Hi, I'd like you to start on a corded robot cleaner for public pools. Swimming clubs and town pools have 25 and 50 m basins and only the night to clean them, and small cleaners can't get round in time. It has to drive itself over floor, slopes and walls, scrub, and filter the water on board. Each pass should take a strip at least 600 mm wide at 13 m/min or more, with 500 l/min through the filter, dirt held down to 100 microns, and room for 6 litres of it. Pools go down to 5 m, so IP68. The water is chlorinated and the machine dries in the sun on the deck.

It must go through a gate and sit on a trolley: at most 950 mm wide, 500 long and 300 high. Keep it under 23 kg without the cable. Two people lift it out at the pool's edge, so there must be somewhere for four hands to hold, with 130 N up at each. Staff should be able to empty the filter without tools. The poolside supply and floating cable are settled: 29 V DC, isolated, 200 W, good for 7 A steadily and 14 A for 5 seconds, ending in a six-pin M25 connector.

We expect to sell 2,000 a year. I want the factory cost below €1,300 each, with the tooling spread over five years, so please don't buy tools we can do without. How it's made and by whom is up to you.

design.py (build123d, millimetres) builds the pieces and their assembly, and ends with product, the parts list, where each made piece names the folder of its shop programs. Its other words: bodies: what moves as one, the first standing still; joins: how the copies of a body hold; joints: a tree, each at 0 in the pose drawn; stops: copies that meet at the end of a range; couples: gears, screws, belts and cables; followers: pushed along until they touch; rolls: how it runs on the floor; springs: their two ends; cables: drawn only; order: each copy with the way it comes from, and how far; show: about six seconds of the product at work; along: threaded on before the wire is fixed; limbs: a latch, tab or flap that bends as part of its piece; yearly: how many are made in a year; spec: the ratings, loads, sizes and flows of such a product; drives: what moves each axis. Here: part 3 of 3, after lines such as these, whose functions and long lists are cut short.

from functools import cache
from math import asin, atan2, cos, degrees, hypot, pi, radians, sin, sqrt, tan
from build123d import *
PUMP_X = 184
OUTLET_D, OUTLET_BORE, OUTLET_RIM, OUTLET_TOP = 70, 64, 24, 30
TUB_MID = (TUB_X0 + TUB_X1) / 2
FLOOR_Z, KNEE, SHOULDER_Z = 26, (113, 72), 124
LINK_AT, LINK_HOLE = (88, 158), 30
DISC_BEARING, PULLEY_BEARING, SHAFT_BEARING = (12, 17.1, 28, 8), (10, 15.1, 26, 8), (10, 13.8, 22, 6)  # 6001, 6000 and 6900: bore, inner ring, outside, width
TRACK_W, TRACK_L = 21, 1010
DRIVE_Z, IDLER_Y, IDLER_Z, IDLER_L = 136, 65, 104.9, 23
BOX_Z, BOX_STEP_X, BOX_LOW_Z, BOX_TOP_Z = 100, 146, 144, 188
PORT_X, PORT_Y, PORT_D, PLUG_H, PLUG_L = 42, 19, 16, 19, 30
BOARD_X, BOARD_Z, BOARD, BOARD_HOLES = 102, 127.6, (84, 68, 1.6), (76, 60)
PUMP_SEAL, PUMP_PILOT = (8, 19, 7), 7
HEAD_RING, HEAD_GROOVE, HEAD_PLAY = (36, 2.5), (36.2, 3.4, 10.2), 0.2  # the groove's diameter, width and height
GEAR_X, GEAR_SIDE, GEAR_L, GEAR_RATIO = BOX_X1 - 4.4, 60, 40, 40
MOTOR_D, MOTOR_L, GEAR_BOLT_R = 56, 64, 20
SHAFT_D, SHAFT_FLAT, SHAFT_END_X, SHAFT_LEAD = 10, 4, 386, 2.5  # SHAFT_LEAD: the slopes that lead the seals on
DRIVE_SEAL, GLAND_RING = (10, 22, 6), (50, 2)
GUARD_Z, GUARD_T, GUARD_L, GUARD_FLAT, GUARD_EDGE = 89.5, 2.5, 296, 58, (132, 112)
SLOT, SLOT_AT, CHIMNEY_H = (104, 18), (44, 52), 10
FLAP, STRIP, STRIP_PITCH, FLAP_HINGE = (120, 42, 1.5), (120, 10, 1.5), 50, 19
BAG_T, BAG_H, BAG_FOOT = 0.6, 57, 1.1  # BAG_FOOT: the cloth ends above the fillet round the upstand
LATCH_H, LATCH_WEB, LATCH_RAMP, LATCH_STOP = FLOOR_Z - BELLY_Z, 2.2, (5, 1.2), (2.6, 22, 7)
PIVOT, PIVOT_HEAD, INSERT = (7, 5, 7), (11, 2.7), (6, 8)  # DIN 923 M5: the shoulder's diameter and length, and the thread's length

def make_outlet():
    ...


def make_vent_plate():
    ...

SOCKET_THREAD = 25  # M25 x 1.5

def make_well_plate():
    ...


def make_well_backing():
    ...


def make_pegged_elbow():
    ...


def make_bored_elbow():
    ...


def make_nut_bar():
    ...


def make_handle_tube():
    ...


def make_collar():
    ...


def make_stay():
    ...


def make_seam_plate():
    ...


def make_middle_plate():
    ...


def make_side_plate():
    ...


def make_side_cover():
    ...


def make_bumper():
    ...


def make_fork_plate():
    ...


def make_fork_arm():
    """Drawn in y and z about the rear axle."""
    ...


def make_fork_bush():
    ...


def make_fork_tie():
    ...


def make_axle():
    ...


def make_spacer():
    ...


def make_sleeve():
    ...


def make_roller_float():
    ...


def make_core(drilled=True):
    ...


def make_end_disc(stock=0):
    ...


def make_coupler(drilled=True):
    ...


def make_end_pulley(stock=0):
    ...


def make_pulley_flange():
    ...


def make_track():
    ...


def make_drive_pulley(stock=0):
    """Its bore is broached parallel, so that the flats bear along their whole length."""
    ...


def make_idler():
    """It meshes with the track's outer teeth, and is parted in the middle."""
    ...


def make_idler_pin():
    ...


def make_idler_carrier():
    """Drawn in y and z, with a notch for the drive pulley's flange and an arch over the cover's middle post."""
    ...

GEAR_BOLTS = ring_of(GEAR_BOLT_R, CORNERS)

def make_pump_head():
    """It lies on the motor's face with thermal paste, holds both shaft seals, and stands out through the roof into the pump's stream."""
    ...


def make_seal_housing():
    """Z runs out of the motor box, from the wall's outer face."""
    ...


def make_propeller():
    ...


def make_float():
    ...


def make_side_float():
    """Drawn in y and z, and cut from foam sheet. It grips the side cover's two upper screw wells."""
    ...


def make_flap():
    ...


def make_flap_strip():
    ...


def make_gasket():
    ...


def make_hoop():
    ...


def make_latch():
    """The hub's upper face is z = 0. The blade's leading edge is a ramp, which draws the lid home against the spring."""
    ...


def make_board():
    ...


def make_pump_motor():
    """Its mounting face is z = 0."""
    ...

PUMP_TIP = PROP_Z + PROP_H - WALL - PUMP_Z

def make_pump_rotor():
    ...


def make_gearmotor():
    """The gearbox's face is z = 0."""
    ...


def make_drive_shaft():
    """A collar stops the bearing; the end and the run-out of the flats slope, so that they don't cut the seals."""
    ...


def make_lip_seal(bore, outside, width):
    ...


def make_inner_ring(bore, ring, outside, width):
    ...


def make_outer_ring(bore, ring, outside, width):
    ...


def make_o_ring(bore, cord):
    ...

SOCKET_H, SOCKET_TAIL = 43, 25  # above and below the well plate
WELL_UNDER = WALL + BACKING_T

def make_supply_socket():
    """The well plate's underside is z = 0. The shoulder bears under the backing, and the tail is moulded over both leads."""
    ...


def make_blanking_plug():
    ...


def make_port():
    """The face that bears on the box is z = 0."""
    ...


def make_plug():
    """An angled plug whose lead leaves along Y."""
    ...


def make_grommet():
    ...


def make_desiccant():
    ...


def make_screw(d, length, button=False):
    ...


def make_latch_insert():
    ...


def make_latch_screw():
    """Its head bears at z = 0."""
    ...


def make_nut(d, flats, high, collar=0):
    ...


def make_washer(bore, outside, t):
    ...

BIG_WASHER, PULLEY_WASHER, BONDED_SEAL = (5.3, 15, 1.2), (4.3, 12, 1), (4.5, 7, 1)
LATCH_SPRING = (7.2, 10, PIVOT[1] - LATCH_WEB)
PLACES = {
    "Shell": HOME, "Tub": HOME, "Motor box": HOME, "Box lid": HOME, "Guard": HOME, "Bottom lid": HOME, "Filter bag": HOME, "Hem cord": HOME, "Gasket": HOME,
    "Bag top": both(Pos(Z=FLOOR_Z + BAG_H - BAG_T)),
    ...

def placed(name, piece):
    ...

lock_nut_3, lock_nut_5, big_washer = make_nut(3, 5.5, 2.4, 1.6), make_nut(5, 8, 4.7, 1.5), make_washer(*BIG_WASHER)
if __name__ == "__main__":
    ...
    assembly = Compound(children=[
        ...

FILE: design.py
        *placed("Outlet", make_outlet()),  # Outlet
        *placed("Outlet screw", make_screw(2.9, 13)),  # Outlet screw
        *placed("Vent plate", make_vent_plate()),  # Vent plate
        *placed("Well plate", make_well_plate()),  # Well plate
        *placed("Well screw", make_screw(3, 10)),  # Well screw
        *placed("Well backing", make_well_backing()),  # Well backing
        *placed("Supply socket", make_supply_socket()),  # Supply socket
        *placed("Socket nut", make_nut(SOCKET_THREAD, 32, 6)),  # Socket nut
        *placed("Blanking plug", make_blanking_plug()),  # Blanking plug
        *placed("Blanking nut", make_nut(SOCKET_THREAD, 28, 5)),  # Blanking nut
        *placed("Pegged elbow", make_pegged_elbow()),  # Pegged elbow
        *placed("Bored elbow", make_bored_elbow()),  # Bored elbow
        *placed("Nut bar", make_nut_bar()),  # Nut bar
        *placed("Elbow washer", big_washer),  # Elbow washer
        *placed("Elbow screw", make_screw(5, 16)),  # Elbow screw
        *placed("Handle tube", make_handle_tube()),  # Handle tube
        *placed("Collar", make_collar()),  # Collar
        *placed("Stay", make_stay()),  # Stay
        *placed("Seam plate", make_seam_plate()),  # Seam plate
        *placed("Seam screw", make_screw(5, 12, button=True)),  # Seam screw
        *placed("Seam nut", lock_nut_5),  # Seam nut
        *placed("Float", make_float()),  # Float
        *placed("Float washer", big_washer),  # Float washer
        *placed("Float screw", make_screw(4.2, 16)),  # Float screw
        *placed("Shell screw", make_screw(4.2, 16)),  # Shell screw
        *placed("Middle plate", make_middle_plate()),  # Middle plate
        *placed("Grommet", make_grommet()),  # Grommet
        *placed("Middle bolt", make_screw(5, 20)),  # Middle bolt
        *placed("Middle nut", lock_nut_5),  # Middle nut
        *placed("Fork plate", make_fork_plate()),  # Fork plate
        *placed("Fork arm", make_fork_arm()),  # Fork arm
        *placed("Fork bush", make_fork_bush()),  # Fork bush
        *placed("Fork tie", make_fork_tie()),  # Fork tie
        *placed("Fork screw", make_screw(5, 12, button=True)),  # Fork screw
        *placed("Fork nut", lock_nut_5),  # Fork nut
        *placed("Side plate", make_side_plate()),  # Side plate
        *placed("Side bolt", make_screw(5, 16)),  # Side bolt
        *placed("Side nut", lock_nut_5),  # Side nut
        *placed("Side cover", make_side_cover()),  # Side cover
        *placed("Side float", make_side_float()),  # Side float
        *placed("Cover screw", make_screw(3.5, 13)),  # Cover screw
        *placed("Bumper", make_bumper()),  # Bumper
        *placed("Axle", make_axle()),  # Axle
        *placed("Spacer", make_spacer()),  # Spacer
        *placed("End disc", make_end_disc()),  # End disc
        *placed("Disc bearing inner", make_inner_ring(*DISC_BEARING)),  # Disc bearing inner
        *placed("Disc bearing outer", make_outer_ring(*DISC_BEARING)),  # Disc bearing outer
        *placed("Core", make_core()),  # Core
        *placed("Roller float", make_roller_float()),  # Roller float
        *placed("Core screw", make_screw(2.9, 13)),  # Core screw
        *placed("Sleeve", make_sleeve()),  # Sleeve
        *placed("Coupler", make_coupler()),  # Coupler
        *placed("End pulley", make_end_pulley()),  # End pulley
        *placed("Pulley bearing inner", make_inner_ring(*PULLEY_BEARING)),  # Pulley bearing inner
        *placed("Pulley bearing outer", make_outer_ring(*PULLEY_BEARING)),  # Pulley bearing outer
        *placed("Pulley flange", make_pulley_flange()),  # Pulley flange
        *placed("Flange screw", make_screw(2.9, 9.5)),  # Flange screw
        *placed("Track", make_track()),  # Track
        *placed("Drive pulley", make_drive_pulley()),  # Drive pulley
        *placed("Pulley washer", make_washer(*PULLEY_WASHER)),  # Pulley washer
        *placed("Pulley screw", make_screw(4, 10)),  # Pulley screw
        *placed("Idler carrier", make_idler_carrier()),  # Idler carrier
        *placed("Carrier bolt", make_screw(5, 20)),  # Carrier bolt
        *placed("Carrier washer", big_washer),  # Carrier washer
        *placed("Carrier nut", lock_nut_5),  # Carrier nut
        *placed("Idler pin", make_idler_pin()),  # Idler pin
        *placed("Idler", make_idler()),  # Idler
        *placed("Idler washer", big_washer),  # Idler washer
        *placed("Idler screw", make_screw(5, 10)),  # Idler screw
        *placed("Gearmotor", make_gearmotor()),  # Gearmotor
        *placed("Drive shaft", make_drive_shaft()),  # Drive shaft
        *placed("Seal housing", make_seal_housing()),  # Seal housing
        *placed("Housing ring", make_o_ring(*GLAND_RING)),  # Housing ring
        *placed("Drive seal", make_lip_seal(*DRIVE_SEAL)),  # Drive seal
        *placed("Shaft bearing inner", make_inner_ring(*SHAFT_BEARING)),  # Shaft bearing inner
        *placed("Shaft bearing outer", make_outer_ring(*SHAFT_BEARING)),  # Shaft bearing outer
        *placed("Sealing washer", make_washer(*BONDED_SEAL)),  # Sealing washer
        *placed("Gearmotor screw", make_screw(4, 20)),  # Gearmotor screw
        *placed("Pump motor", make_pump_motor()),  # Pump motor
        *placed("Pump rotor", make_pump_rotor()),  # Pump rotor
        *placed("Pump head", make_pump_head()),  # Pump head
        *placed("Head ring", make_o_ring(*HEAD_RING)),  # Head ring
        *placed("Pump seal", make_lip_seal(*PUMP_SEAL)),  # Pump seal
        *placed("Pump screw", make_screw(3.5, 16)),  # Pump screw
        *placed("Propeller", make_propeller()),  # Propeller
        *placed("Propeller screw", make_screw(3, 10)),  # Propeller screw
        *placed("Board", make_board()),  # Board
        *placed("Board screw", make_screw(2.9, 9.5)),  # Board screw
        *placed("Port", make_port()),  # Port
        *placed("Port nut", make_nut(PORT_D, 20, 5)),  # Port nut
        *placed("Plug", make_plug()),  # Plug
        *placed("Gasket", make_gasket()),  # Gasket
        *placed("Desiccant", make_desiccant()),  # Desiccant
        *placed("Lid screw", make_screw(3.5, 13)),  # Lid screw
        *placed("Guard screw", make_screw(3.5, 9.5)),  # Guard screw
        *placed("Box screw", make_screw(4.2, 16)),  # Box screw
        *placed("Flap", make_flap()),  # Flap
        *placed("Flap strip", make_flap_strip()),  # Flap strip
        *placed("Intake screw", make_screw(2.9, 9.5)),  # Intake screw
        *placed("Drain screw", make_screw(3, 12, button=True)),  # Drain screw
        *placed("Drain nut", lock_nut_3),  # Drain nut
        *placed("Hoop", make_hoop()),  # Hoop
        *placed("Latch", make_latch()),  # Latch
        *placed("Latch washer", make_washer(*LATCH_SPRING)),  # Latch washer
        *placed("Latch screw", make_latch_screw()),  # Latch screw
        *placed("Latch insert", make_latch_insert()),  # Latch insert
    ])


def copies(name, side=None, pick=slice(None)):
    """The names of a piece's copies: all, or those of the right (0) or the left (1) half."""
    names = [f"{name}-{k + 1}" for k in range(len(PLACES[name]))]
    if side is not None:
        names = names[side * len(names) // 2:(side + 1) * len(names) // 2]
    return names[pick]


def one(name, side, k=0):
    return copies(name, side)[k]


def of_end(name, side, k):
    """Of one half's copies, those of its first or second roller, handle or idler."""
    count = len(copies(name, side)) // 2
    return copies(name, side, slice(k * count, (k + 1) * count))


def place_of(copy):
    name, _, number = copy.rpartition("-")
    return PLACES[name][int(number) - 1]


def point(copy, *xyz):
    return [round(v, 3) for v in (place_of(copy) * Pos(*(xyz or (0, 0, 0)))).position]


def heading(copy, *xyz):
    return [round(b - a, 4) for a, b in zip(place_of(copy).position, (place_of(copy) * Pos(*(xyz or (0, 0, 1)))).position)]


def fit(names, travel, way=(0, 0, 1)):
    """Steps that bring copies in along an axis of their own, those that share a direction together."""
    steps = {}
    for copy in [names] if isinstance(names, str) else names:
        steps.setdefault(tuple(heading(copy, *way)), []).append(copy)
    return [{"put": group, "from": list(direction), "travel": travel} for direction, group in steps.items()]


def put(names, way, travel):
    return [{"put": [names] if isinstance(names, str) else names, "from": list(way), "travel": travel}]


def aside(group, first, steps):
    return [{"group": group, "steps": [{"put": [first] if isinstance(first, str) else first}, *steps]}]


UP, DOWN = (0, 0, 1), (0, 0, -1)
SIDES = ("right", "left")
OUT, IN = ((1, 0, 0), (-1, 0, 0)), ((-1, 0, 0), (1, 0, 0))
HALVES = [(side, k) for side in (0, 1) for k in (0, 1)]


def called(side, k, what):
    return f"{SIDES[side]} {('rear', 'front')[(side + k) % 2]} {what}"


def motor_unit(side):
    c, o, name = (lambda piece: copies(piece, side)), (lambda piece, k=0: one(piece, side, k)), SIDES[side]
    return [
        *aside(f"{name} seal housing", o("Seal housing"), [*put(o("Drive seal"), IN[side], 30), *put(o("Drive seal", 1), IN[side], 25), *put(o("Housing ring"), IN[side], 10)]),
        *aside(f"{name} gearmotor", [o("Gearmotor"), o("Drive shaft")], put([o("Shaft bearing inner"), o("Shaft bearing outer")], OUT[side], 50)),
        *aside(f"{name} pump head", o("Pump head"), [*put(o("Pump seal"), DOWN, 25), *put(o("Pump seal", 1), DOWN, 20), *put(o("Head ring"), UP, 20)]),
        *aside(f"{name} motor unit", o("Motor box"), [
            *fit(c("Port"), 65), *fit(c("Port nut"), 50), {"put": [f"@{name} gearmotor"], "path": [[57 * IN[side][0], 0, 0], [0, 0, -80]]},
            *put(f"@{name} seal housing", OUT[side], 55), *fit(c("Sealing washer"), 45), *fit(c("Gearmotor screw"), 65),
            *put(f"@{name} pump head", DOWN, 105), *put([o("Pump motor"), o("Pump rotor")], DOWN, 135), *fit(c("Pump screw"), 95),
            *put(o("Board"), DOWN, 40), *fit(c("Board screw"), 45), *put(o("Gasket"), DOWN, 10),
            *aside(f"{name} box lid", o("Box lid"), put(o("Desiccant"), UP, 10)), *put(f"@{name} box lid", DOWN, 15), *fit(c("Lid screw"), 30),
            *put(o("Guard"), DOWN, 30), *fit(c("Guard screw"), 15), *put(o("Propeller"), UP, 25), *fit(c("Propeller screw"), 15)])]


def hood(side):
    c, o, name = (lambda piece: copies(piece, side)), (lambda piece: one(piece, side)), SIDES[side]
    stopper = [*fit("Blanking plug-1", 90), *fit("Blanking nut-1", 90)] if side else [*fit("Supply socket-1", 130, DOWN), *fit("Socket nut-1", 90)]
    return [
        *aside(f"{name} hood", o("Shell"), [
            *put(o("Outlet"), UP, 35), *fit(c("Outlet screw"), 40), *put(c("Visor"), UP, 55), *fit(c("Visor screw"), 85), *put(o("Vent plate"), UP, 40),
            *fit(c("Well plate"), 90), *fit(c("Well backing"), 100, DOWN), *fit(c("Well screw"), 90), *stopper])]


def handle(side, k):
    o, name = (lambda piece: one(piece, side, k)), called(side, k, "elbow")
    return [
        *aside(name, o("Bored elbow"), [*fit(o("Nut bar"), 20, (0, -1, 0)), *fit(o("Pegged elbow"), 15)]),
        *put(o("Handle tube"), OUT[side], 380), *put(f"@{name}", OUT[side], 135)]

def roller(side, k):
    c, name = (lambda piece: of_end(piece, side, k)), called(side, k, "roller")
    return [
        *aside(name, c("Coupler"), [
            *put(c("Core")[0], IN[side], 25), *put(c("Core")[1], OUT[side], 25), *fit(c("Core screw"), 20), *fit(c("Roller float"), 160),
            *put(c("Sleeve")[0], IN[side], 160), *put(c("Sleeve")[1], OUT[side], 160), *put(c("End pulley"), OUT[side], 25),
            *aside(f"{name} disc", c("End disc"), put(c("Disc bearing inner") + c("Disc bearing outer"), OUT[side], 25)), *put(f"@{name} disc", IN[side], 25)]),
        *put(f"@{name}", OUT[side], 410), *put(c("Pulley bearing inner") + c("Pulley bearing outer"), OUT[side], 40)]


def side_drive(side):
    c, name = (lambda piece: copies(piece, side)), SIDES[side]
    return [
        *aside(f"{name} carrier", c("Idler carrier"), [*fit(c("Idler pin"), 10), *fit(c("Carrier bolt"), 25)]), *put(f"@{name} carrier", OUT[side], 60),
        *({"put": c(piece), "path": [[12 * IN[side][0], 0, 0], [0, 0, -30], [40 * IN[side][0], 0, 0], [0, 0, -60]]} for piece in ("Carrier washer", "Carrier nut")),
        *fit(c("Drive pulley"), 60), *fit(c("Pulley washer"), 35), *fit(c("Pulley screw"), 45), *fit(c("Idler"), 60), *fit(c("Track"), 60),
        *fit(c("Idler washer"), 35), *fit(c("Idler screw"), 50), *fit(c("Pulley flange"), 35), *fit(c("Flange screw"), 40), *fit(c("Spacer"), 35),
        *aside(f"{name} cover", c("Side cover"), [*fit(c("Side float"), 40, DOWN), *fit(c("Bumper"), 15)]), *put(f"@{name} cover", OUT[side], 55), *fit(c("Cover screw"), 60)]


def filter_unit(side):
    c, name = (lambda piece, pick=slice(None): copies(piece, side, pick)), SIDES[side]
    return [
        *aside(f"{name} filter", c("Bottom lid"), [*fit(c("Flap", slice(2)), 15), *fit(c("Flap strip", slice(2)), 15), *fit(c("Intake screw"), 20), *fit(c("Hoop"), 20),
                                                    *aside(f"{name} bag", c("Filter bag"), [*fit(c("Bag top"), 10), *fit(c("Hem cord"), 70)]), *put(f"@{name} bag", UP, 70)]),
        *put(f"@{name} filter", DOWN, 90), *fit(c("Latch"), 25, DOWN), *fit(c("Latch washer"), 20), *fit(c("Latch screw"), 35)]


def weldments(end):
    c = lambda piece: copies(piece, end)
    name, out = ("rear", "front")[end], heading(one("Fork plate", end))
    return [
        *aside(f"{name} fork", c("Fork bush"), [*fit(c("Fork arm")[0], 10, DOWN), *put(c("Fork tie"), UP, 40), *fit(c("Fork arm")[1], 10), *put(c("Fork plate"), [-v for v in out], 20)]),
        *aside(f"{name} stay", c("Seam plate"), [*fit(c("Stay"), 20, (0, 1, 0)), *fit(c("Collar")[0], 80), *fit(c("Collar")[1], 80, DOWN)])]


def each(function, cases=((0,), (1,))):
    return [step for case in cases for step in function(*case)]


DRAIN_COPIES = lambda name: [copy for side in (0, 1) for copy in copies(name, side, slice(2, 4))]
order = [
    *each(weldments), *each(motor_unit), *each(hood),
    *aside("top", "@right hood", [
        *put("@left hood", IN[0], 20),
        *(step for end, name in enumerate(("rear", "front")) for step in put(f"@{name} stay", heading(one("Seam plate", end)), 60)),
        *fit(copies("Seam screw"), 22), *fit(copies("Seam nut"), 70), *each(handle, HALVES), *fit(copies("Elbow washer"), 60), *fit(copies("Elbow screw"), 75),
        *fit(copies("Float"), 60, DOWN), *fit(copies("Float washer"), 50), *fit(copies("Float screw"), 65)]),
    {"put": ["Middle plate-1"]}, *put("Grommet-1", OUT[0], 10), *put("Tub-1", OUT[0], 20), *put("Tub-2", OUT[1], 20), *fit(copies("Middle bolt"), 60), *fit(copies("Middle nut"), 40),
    *(step for end, name in enumerate(("rear", "front")) for step in put(f"@{name} fork", heading(one("Fork plate", end)), 60)),
    *fit(copies("Fork screw"), 50), *fit(copies("Fork nut"), 50),
    *fit(DRAIN_COPIES("Flap"), 60), *fit(DRAIN_COPIES("Flap strip"), 60), *fit(copies("Drain screw"), 60), *fit(copies("Drain nut"), 40), *fit(copies("Latch insert"), 20),
    *put("@right motor unit", UP, 130), *put("@left motor unit", UP, 130), *fit(copies("Box screw"), 110), *fit(copies("Plug"), 90),
    *fit(copies("Side plate"), 40), *fit(copies("Side bolt"), 50),
    *({"put": copies("Side nut", side, slice(2)), "path": [[50 * IN[side][0], 0, 0], [0, 0, -50]]} for side in (0, 1)), *fit(copies("Side nut", 0, slice(2, 4)) + copies("Side nut", 1, slice(2, 4)), 20),
    *put("@top", UP, 130), *fit(copies("Shell screw"), 130), *fit(copies("Axle"), 830),
    *each(roller, HALVES), *each(side_drive), *each(filter_unit)]

bodies, joints, couples, stops, joins, limbs, springs, followers = {"frame": []}, [], [], [], [], [], [], []


def hinge(name, moving, at, axis, **more):
    bodies[name] = moving
    joints.append({"name": name, "type": "hinge", "on": "frame", "moves": name, "at": at, "axis": list(axis), **more})


for side, hand in enumerate(SIDES):
    o = lambda piece, k=0: one(piece, side, k)
    hinge(f"{hand} drive", [o("Drive shaft"), o("Drive pulley"), o("Pulley washer"), o("Pulley screw"), o("Shaft bearing inner")], point(o("Drive pulley")), OUT[0])
    hinge(f"{hand} pump", [o("Pump rotor"), o("Propeller"), o("Propeller screw")], point(o("Propeller")), UP)
    joins += [[o("Vent plate"), o("Shell"), "glue"], [o("Stay"), o("Seam plate"), "weld"], [o("Hem cord"), o("Filter bag"), "sew"], [o("Bag top"), o("Filter bag"), "sew"],
              [o("Shaft bearing inner"), o("Drive shaft"), "glue"],  # slid on to the collar with activator and anaerobic retaining compound, so that no pressing force passes through the gearbox
              # The bearing's outer ring slides into the housing; the seals are drawn at their seats' sizes
              [o("Desiccant"), o("Box lid"), "press"],  # the soft pouch is pushed into its pocket, away from the motors
              [o("Side float"), o("Side cover"), "press"],  # the foam grips two of the cover's screw wells
              [o("Filter bag"), o("Bottom lid"), "press"]]  # the hem's cord is stretched by a sixth, and grips the upstand
    for k in (0, 1):
        c, end = (lambda piece: of_end(piece, side, k)), (side + k) % 2
        turning = ("End disc", "Disc bearing outer", "Core", "Core screw", "Roller float", "Sleeve", "Coupler", "End pulley", "Pulley bearing outer", "Pulley flange", "Flange screw")
        hinge(called(side, k, "roller"), [copy for piece in turning for copy in c(piece)], point(o("End pulley", k)), OUT[0])
        hinge(called(side, k, "idler"), c("Idler"), point(o("Idler", k)), OUT[0])
        latch = f"{hand} {('inner', 'outer')[k]} latch"
        latch_on_tub = [o("Latch", k), o("Tub")]
        hinge(latch, c("Latch"), point(o("Latch", k)), UP, type="turn-slide", range={"slide": [-LATCH_RAMP[1], 0], "turn": [0, 90]}, holds_by=latch_on_tub)
        stops += [{"joint": f"{latch}.turn", "at": angle, "between": latch_on_tub} for angle in (0, 90)]
        followers.append({"joint": f"{latch}.slide", "between": latch_on_tub, "toward": 1})
        springs.append({"copy": o("Latch washer", k), "from": ["frame", point(o("Latch screw", k))], "to": [latch, point(o("Latch washer", k))]})
        # With the side cover on, the carrier is pulled down by its bolts and locked by their nuts, both from the hatch. Each run of the track then carries 50 N, which stretches its cords by less than 0.1%.
        couples += [{"follows": called(side, k, "roller"), "drive": f"{hand} drive", "between": [o("End pulley", k), o("Drive pulley")], "belt": o("Track")},
                    {"follows": called(side, k, "idler"), "drive": f"{hand} drive", "between": [o("Idler", k), o("Drive pulley")], "belt": o("Track"), "crossed": True}]
        joins += [[o("Pegged elbow", k), o("Bored elbow", k), "glue"],  # solvent cement in the stepped seam; each elbow is tested with air
                  [o("Pump seal", k), o("Pump head"), "press"], [o("Latch insert", k), o("Tub"), "press"],  # grease lies between each pair of seals; the insert is set hot
                  [o("Handle tube", k), o("Pegged elbow", k), "glue"], [o("Handle tube", k), one("Collar", end, k), "glue"], [o("Hoop", k), o("Bottom lid"), "glue"],
                  [o("Collar", k), o("Stay"), "weld"], [o("Idler pin", k), o("Idler carrier"), "weld"], *([o("Fork arm", k), o(piece), "weld"] for piece in ("Fork plate", "Fork bush", "Fork tie")),
                  [o("Carrier bolt", k), o("Idler carrier"), "weld"],  # its head is tacked by TIG, in the jig that holds the pins
                  [o("Bumper", k), o("Side cover"), "snap"], [o("Disc bearing outer", k), o("End disc", k), "snap"],
                  [o("Drive seal", k), o("Seal housing"), "press"], [o("Pulley bearing outer", k), o("End pulley", k), "press"],
                  *([foam, core, "press"] for piece in ("Sleeve", "Roller float") for foam, core in zip(c(piece), c("Core"))),
                  [c("Core")[0], o("End disc", k), "press"], [c("Core")[1], o("End pulley", k), "press"]]  # push fits, keyed by eight sides and shut in between fork and cover
    for k, use in enumerate(("intake", "intake", "drain", "drain")):
        root = FLAP_HINGE - STRIP[1] / 2 - 1
        limbs.append({"name": f"{hand} {use} flap {k % 2 + 1}", "of": o("Flap", k), "box": [[-FLAP[0], -FLAP[1], -1], [FLAP[0], root, FLAP[2] + 1]],
                      "at": point(o("Flap", k), 0, root, FLAP[2] / 2), "axis": heading(o("Flap", k), -1, 0, 0), "range": [0, 45 if use == "intake" else 14]})

# Supply: 29 V DC, isolated, from the poolside box (100-240 V, 200 W): 7 A steadily and 14 A for 5 s. Its switch, fuse and stop key cut all drives; it ends at the six-pin socket.
#   The socket's pins are a supply pair for each box and an RS-485 pair. A lead of 2 x 1.5 mm2 and the pair runs to each box's plug (10 A).
#   In each box, cores of the same size run from the port to J1 of the board. Behind fuse F1 (10 A, slow):
#   29 V, 1.6 A at the propeller's 0.11 N m (2.4 A rated, 5.3 A peak): pump motor on J4, switched by Q1 over a shunt that U7 reads at 0.4 V/A, pulsed to 24 V.
#   29 V, 1 A (2.9 A peak, limited by U3): gearmotor on J3, from the H-bridge U3, pulsed to 24 V.
#   5 V, 25 mA from U1: controller, RS-485 transceiver, shunt amplifier, thermistor, and the gearmotor's Hall sensor on J5. 3.3 V, 1 mA from U6: accelerometer U5, which tells floor, slope and wall.
#   Cleaning takes 5.3 A in all, and 9.1 A while both tracks reverse. The pumps start in turn with the tracks at rest (7 A). One box takes 8.3 A at most.
#   Out of water the pump draws little current, and the controller stops it within a second; the thermistor stops both motors at 70 C.
#   The leads in the box end in keyed JST plugs, no two alike (J1 VH of four pins, J3 XA, J4 VH of two, J5 XH), whose housings are not drawn
HEADERS = {"J1": (-35, 14), "J3": (28, 20), "J4": (33, 0), "J5": (28, -20)}  # on the board
HEADER_H, LEAD_D, WIRE_D, FEED_D, CORE_D = 10, 7, 3, 2.4, 1.8
POLES = ((-2, "red rubber"), (2, "black rubber"))


def lead(d, finish, *through, side=0):
    turn = lambda v: [round(-c if side and axis < 2 else c, 2) for axis, c in enumerate(v)]
    return {"d": d, "finish": finish, "through": [["frame", turn(at), turn(way)] for at, way in through]}


def header(name, aside=0):
    return point("Board-1", HEADERS[name][0], HEADERS[name][1] - aside, BOARD[2] + HEADER_H), UP


PLUG_Y, PLUG_Z, WIRE_Z, MOTOR_END = PORT_Y + PLUG_L, BOX_LOW_Z + PLUG_H, BOX_Z + 5, GEAR_X - GEAR_L - MOTOR_L - 3.5
tail = lambda y: (point("Supply socket-1", 0, y, -SOCKET_TAIL), heading("Supply socket-1", 0, 0, -1))
cables = [
    lead(LEAD_D, "blue rubber", tail(-4), ((PORT_X + 42, -28, PLUG_Z - 6), (0.1, -1, 0)), ((PORT_X + 46, -PLUG_Y - 8, PLUG_Z - 4), (0, -1, 0)),
         ((PORT_X + 23, -PLUG_Y - 31, PLUG_Z - 2), (-1, 0, 0)), ((PORT_X, -PLUG_Y - 8, PLUG_Z), (0, 1, 0)), ((PORT_X, -PLUG_Y, PLUG_Z), (0, 1, 0))),
    lead(LEAD_D, "blue rubber", tail(4), ((PORT_X + 42, 28, PLUG_Z - 6), (0.1, 1, 0)), ((PORT_X + 43, LINK_AT[0] - 28, LINK_AT[1]), (0, 1, 0)), ((PORT_X + 15, *LINK_AT), (-1, 0, 0)),
         ((-4, *LINK_AT), (-1, 0, 0)), ((-PORT_X, PLUG_Y, PLUG_Z), (0, -1, 0)))]
for side in (0, 1):
    for off, d, finish in ((-6, FEED_D, "red rubber"), (-2, FEED_D, "black rubber"), (4, WIRE_D, "grey rubber")):
        (x, y, z), _ = header("J1", -off)
        start = -PORT_Y + 0.6 * off
        cables.append(lead(d, finish, ((PORT_X, start, BOX_LOW_Z - 13), DOWN), ((PORT_X, start, z), DOWN), (((PORT_X + x) / 2, (start + y) / 2, WIRE_Z - 1), (1, 0, 0)), header("J1", -off), side=side))
    for off, finish in POLES:
        cables.append(lead(CORE_D, finish, ((PUMP_X - 12.5, off, WIRE_Z), (-1, 0, 0)), ((header("J4")[0][0] + 11, off, WIRE_Z), (-1, 0, 0)), header("J4", off), side=side))
    for end, name, d, off, finish in (*((-1, "J3", CORE_D, *pole) for pole in POLES), (1, "J5", WIRE_D, 0, "grey rubber")):
        (x, y, z), _ = header(name, off)
        cables.append(lead(d, finish, ((MOTOR_END, end * 14 + off * 0.7, DRIVE_Z - 14 - off * 0.7), (0, end, -1)), ((PUMP_X + 24, end * 32 + off / 2, WIRE_Z + 5 - off / 2), (-1, end * 0.25, -0.2)),
                           ((PUMP_X, end * 34 + off / 2, WIRE_Z + 2 - off / 4), (-1, 0, 0)), ((x + 11, y, WIRE_Z), (-1, 0, 0)), header(name, off), side=side))

BLUE, BLACK, PALE, STEEL = "#14a7e3 plastic", "black plastic", "#e4e2d4 plastic", "stainless steel"
ASA, ACETAL, SS316 = "ASA", "acetal (POM)", "stainless steel 316"
MADE = {
    "Shell": (ASA, BLUE), "Tub": (ASA, BLUE), "Visor": (ASA, BLACK), "Outlet": (ASA, BLACK), "Vent plate": (ASA, BLUE), "Well plate": (ASA, BLUE), "Well backing": (SS316, STEEL),
    "Pegged elbow": (ASA, BLUE), "Bored elbow": (ASA, BLUE), "Nut bar": (SS316, STEEL), "Handle tube": ("PVC", "#147bd6 plastic"),
    "Collar": (SS316, STEEL), "Stay": (SS316, STEEL), "Seam plate": (SS316, STEEL), "Middle plate": (SS316, STEEL),
    "Fork plate": (SS316, STEEL), "Fork arm": (SS316, STEEL), "Fork bush": (SS316, STEEL), "Fork tie": (SS316, STEEL),
    "Side plate": (ASA, BLACK), "Side cover": (ASA, BLACK), "Bumper": ("rubber EPDM", "black rubber"), "Float": ("foam", "white foam"), "Side float": ("foam", "white foam"), "Roller float": ("foam", "white foam"),
    "Axle": (SS316, STEEL), "Spacer": (SS316, STEEL), "End disc": (ACETAL, PALE), "Core": ("PP", BLACK), "Coupler": (ACETAL, PALE), "Sleeve": ("foam", "#5b5d62 foam"),
    "End pulley": (ACETAL, "white plastic"), "Pulley flange": (ACETAL, "white plastic"),
    "Drive pulley": (ACETAL, "white plastic"), "Idler": (ACETAL, "white plastic"), "Idler pin": (SS316, STEEL), "Idler carrier": (SS316, STEEL),
    "Motor box": ("PP-GF30", BLACK), "Box lid": ("PP-GF30", BLACK), "Pump head": (SS316, STEEL), "Seal housing": (SS316, STEEL),
    "Propeller": ("PP-GF30", "#e8d9a0 plastic"), "Board": ("FR4", "green"), "Guard": ("PP", "grey plastic"),
    "Bottom lid": (ASA, "light grey plastic"), "Flap": ("rubber EPDM", "black rubber"), "Flap strip": (SS316, STEEL), "Filter bag": ("fabric", "white fabric"), "Bag top": ("fabric", "white fabric"),
    "Hoop": (SS316, STEEL), "Latch": (ACETAL, "yellow plastic")}
# Pulley, propeller, idler, gearmotor, latch, well and elbow screws have a nylon locking patch, which their standard names leave out
# The bearings are of the sealed stainless kind (2RS) with waterproof grease, which their standard names leave out
STANDARD = {
    "BEARING 6000": ["Pulley bearing inner", "Pulley bearing outer"],
    "BEARING 6001": ["Disc bearing inner", "Disc bearing outer"],
    "BEARING 6900": ["Shaft bearing inner", "Shaft bearing outer"],
    "ISO10511 M3": ["Drain nut"],
    "ISO7040 M5": ["Seam nut", "Middle nut", "Fork nut", "Side nut", "Carrier nut"],
    "ISO7045 M3x10": ["Propeller screw", "Well screw"],
    "ISO7045 M4x10": ["Pulley screw"],
    "ISO7045 M4x20": ["Gearmotor screw"],
    "ISO7045 M5x10": ["Idler screw"],
    "ISO7045 M5x16": ["Elbow screw", "Side bolt"],
    "ISO7045 M5x20": ["Middle bolt", "Carrier bolt"],
    "ISO7380 M3x12": ["Drain screw"],
    "ISO7380 M5x12": ["Seam screw", "Fork screw"],
    "TAPPING 2.9x13": ["Core screw"],
    "TAPPING 2.9x9.5": ["Flange screw", "Board screw", "Intake screw"],
    "TAPPING 3.5x13": ["Visor screw", "Cover screw", "Lid screw"],
    "TAPPING 3.5x16": ["Pump screw"],
    "TAPPING 3.5x9.5": ["Guard screw"],
    "TAPPING 4.2x16": ["Float screw", "Shell screw", "Box screw"]}


def thread(male, d, pitch, start, end):
    return {"male": male, "d": d, "pitch": pitch, "from": list(start), "to": list(end)}


def unit(name, material, finish, grams, *threads):
    return {"bought": name, "material": material, "finish": finish, "grams": grams, **({"threads": list(threads)} if threads else {})}


PUMP_MOTOR = "DC motor 24 V 70 W 2800 rpm with two ball bearings and a hard-chromed stainless shaft"
GEARMOTOR = f"geared DC motor 24 V 28 W, {GEAR_RATIO}:1, 75 rpm, with Hall sensor and a long shaft with two flats"
on_z = lambda z: (0, 0, z)
pieces = {
    **{name: {"folder": name.lower().replace(" ", "_"), "material": material, "finish": finish} for name, (material, finish) in MADE.items()},
    **{name: {"bought": size, "material": "stainless steel 316", "finish": STEEL} for size, names in STANDARD.items() for name in names},
    "Sealing washer": unit("bonded seal M4, 4.5 x 7 x 1, NBR lip", SS316, STEEL, 0.2), "Housing ring": {"bought": "ORING 50x2", "material": "rubber NBR"},
    "Head ring": {"bought": "ORING 36x2.5", "material": "rubber NBR"}, "Gasket": unit("O-ring 245 x 4, NBR 60 Shore A", "rubber NBR", "black rubber", 12),
    "Track": unit(f"timing belt DT10 x {TRACK_L}, {TRACK_W} wide, toothed on both sides, polyurethane with aramid cords", "TPU", "#d8701c rubber", 105),
    "Outlet screw": {"bought": "TAPPING 2.9x13", "material": SS316, "finish": "blackened steel"},
    "Latch insert": {"bought": "INSERT M5x8"},
    "Latch screw": unit("shoulder screw DIN 923 M5 x 5", SS316, STEEL, 4.5, thread(True, 5, 0.8, on_z(-PIVOT[1]), on_z(-PIVOT[1] - PIVOT[2]))),
    "Latch washer": unit("wave spring 7.2 x 10, six turns of 1.4 x 0.25, 2.5 waves a turn, free height 4.3, 15.5 N/mm", "stainless spring steel 301", STEEL, 0.4),
    **{name: unit("washer ISO 7093 M5", SS316, STEEL, 1.5) for name in ("Float washer", "Idler washer", "Carrier washer", "Elbow washer")},
    "Pulley washer": unit("washer ISO 7093 M4", SS316, STEEL, 0.8),
    "Pump motor": unit(PUMP_MOTOR, "mild steel S235", "zinc steel", 780),
    "Pump rotor": unit(PUMP_MOTOR, SS316, STEEL, 470, thread(False, 3, 0.5, on_z(PUMP_TIP), on_z(PUMP_TIP - 9))),
    "Gearmotor": unit(GEARMOTOR, "mild steel S235", "zinc steel", 1350, *(thread(False, 4, 0.7, at.position, at.position - Vector(0, 0, 10)) for at in GEAR_BOLTS)),
    "Drive shaft": unit(GEARMOTOR, SS316, STEEL, 45, thread(False, 4, 0.7, on_z(SHAFT_END_X - GEAR_X), on_z(SHAFT_END_X - GEAR_X - 12))),
    "Pump seal": unit("shaft seal 8 x 19 x 7, two lips, stainless spring", "rubber NBR", "black rubber", 3),
    "Drive seal": unit("shaft seal 10 x 22 x 6, two lips, stainless spring", "rubber NBR", "black rubber", 3),
    "Supply socket": unit("six-pin socket M25, 10 A, keyed, potted and overmoulded on two leads, IP68 front and back", "PA6", BLACK, 34, thread(True, SOCKET_THREAD, 1.5, on_z(-WELL_UNDER), on_z(14))),
    "Socket nut": unit("lock nut M25 x 1.5", "PA6", BLACK, 4, thread(False, SOCKET_THREAD, 1.5, on_z(0), on_z(6))),
    "Blanking plug": unit("blanking plug M25 x 1.5", "PA6", "#146fd0 plastic", 9, thread(True, SOCKET_THREAD, 1.5, on_z(0), on_z(-15))),
    "Blanking nut": unit("slim lock nut M25 x 1.5", "PA6", BLACK, 2, thread(False, SOCKET_THREAD, 1.5, on_z(0), on_z(5))),
    "Port": unit("four-pin panel socket M16, IP68, 10 A, keyed, with seal", "PA6", BLACK, 9, thread(True, PORT_D, 1.5, on_z(0), on_z(-10)), thread(True, 14, 1, on_z(2.5), on_z(11))),
    "Port nut": unit("lock nut M16 x 1.5", "PA6", BLACK, 2, thread(False, PORT_D, 1.5, on_z(0), on_z(5))),
    "Plug": unit("four-pin angled plug, IP68, 10 A, keyed, with locking ring", "PA6", BLACK, 16, thread(False, 14, 1, on_z(2.5), on_z(11))),
    "Hem cord": unit("elastic cord 3 mm, polyester braid, 0.85 m loop", "rubber EPDM", "white fabric", 7),
    "Grommet": unit("split grommet 30 x 7", "rubber EPDM", "black rubber", 5),
    "Desiccant": unit("silica gel pouch 10 g", "fabric", "#c9a878 fabric", 11)}

# Water: in by the flaps to the bag, through its cloth, then past guard and motor box to the outlet. It is one flow, listed in two on either side of the cloth
flows = [flow for side, hand in enumerate(SIDES) for flow in (
    {"of": "water", "in": point(one("Flap", side), 0, 0, -CHIMNEY_H), "out": point(one("Filter bag", side), TUB_MID, 0, FLOOR_Z + BAG_H / 2), "open": {f"{hand} intake flap 1": 45}, "bore": 10},
    {"of": "water", "in": point(one("Guard", side), TUB_MID, GUARD_FLAT + 20, GUARD_Z - 1), "out": point(one("Outlet", side), 25.3, 14.6, OUTLET_RIM - 4), "bore": 3})]  # between the outer ring and the rim

PULLEY_RPM, PUMP_RPM, PULLEY_TORQUE = 75, 2800, (1.8, 4.5)
product = {
    "name": "Twin-body pool cleaning robot",
    "yearly": 2000,
    "pieces": pieces, "bodies": bodies, "joins": joins, "joints": joints, "stops": stops, "couples": couples, "springs": springs, "followers": followers, "limbs": limbs, "cables": cables, "order": order,
    "drives": [drive for side, hand in enumerate(SIDES) for drive in (
        {"joint": f"{hand} drive", "by": [one("Gearmotor", side), one("Drive shaft", side)], "rated": PULLEY_TORQUE[0], "peak": PULLEY_TORQUE[1], "speed": 6 * PULLEY_RPM},
        {"joint": f"{hand} pump", "by": [one("Pump motor", side), one("Pump rotor", side)], "rated": 0.18, "peak": 0.4, "speed": 6 * PUMP_RPM})],
    "rolls": {"along": [0, -1, 0], "wheels": [[called(side, k, "roller"), *of_end("Sleeve", side, k)] for side, k in HALVES], "driven_by": "right front roller"},  # all four are driven, and it steers by the sides' difference
    "show": [{"move": {"right pump": 1080, "left pump": 1080, **{f"{hand} intake flap {k}": 35 for hand in SIDES for k in (1, 2)}}, "seconds": 1},
             {"move": {"right drive": 900, "left drive": 900, "right pump": 4320, "left pump": 4320}, "seconds": 2.5, "steady": True},
             {"move": {"right drive": 0, "left drive": 0, "right pump": 7560, "left pump": 7560}, "seconds": 2.5, "steady": True}],
    "spec": {"size": [845.8, 452.5, 264], "grams": 20700, "volts": 29, "watts": 200, "ip": 68, "flows": flows,
             "loads": [{"on": tube, "newtons": 130, "way": list(UP)} for tube in copies("Handle tube")]}}
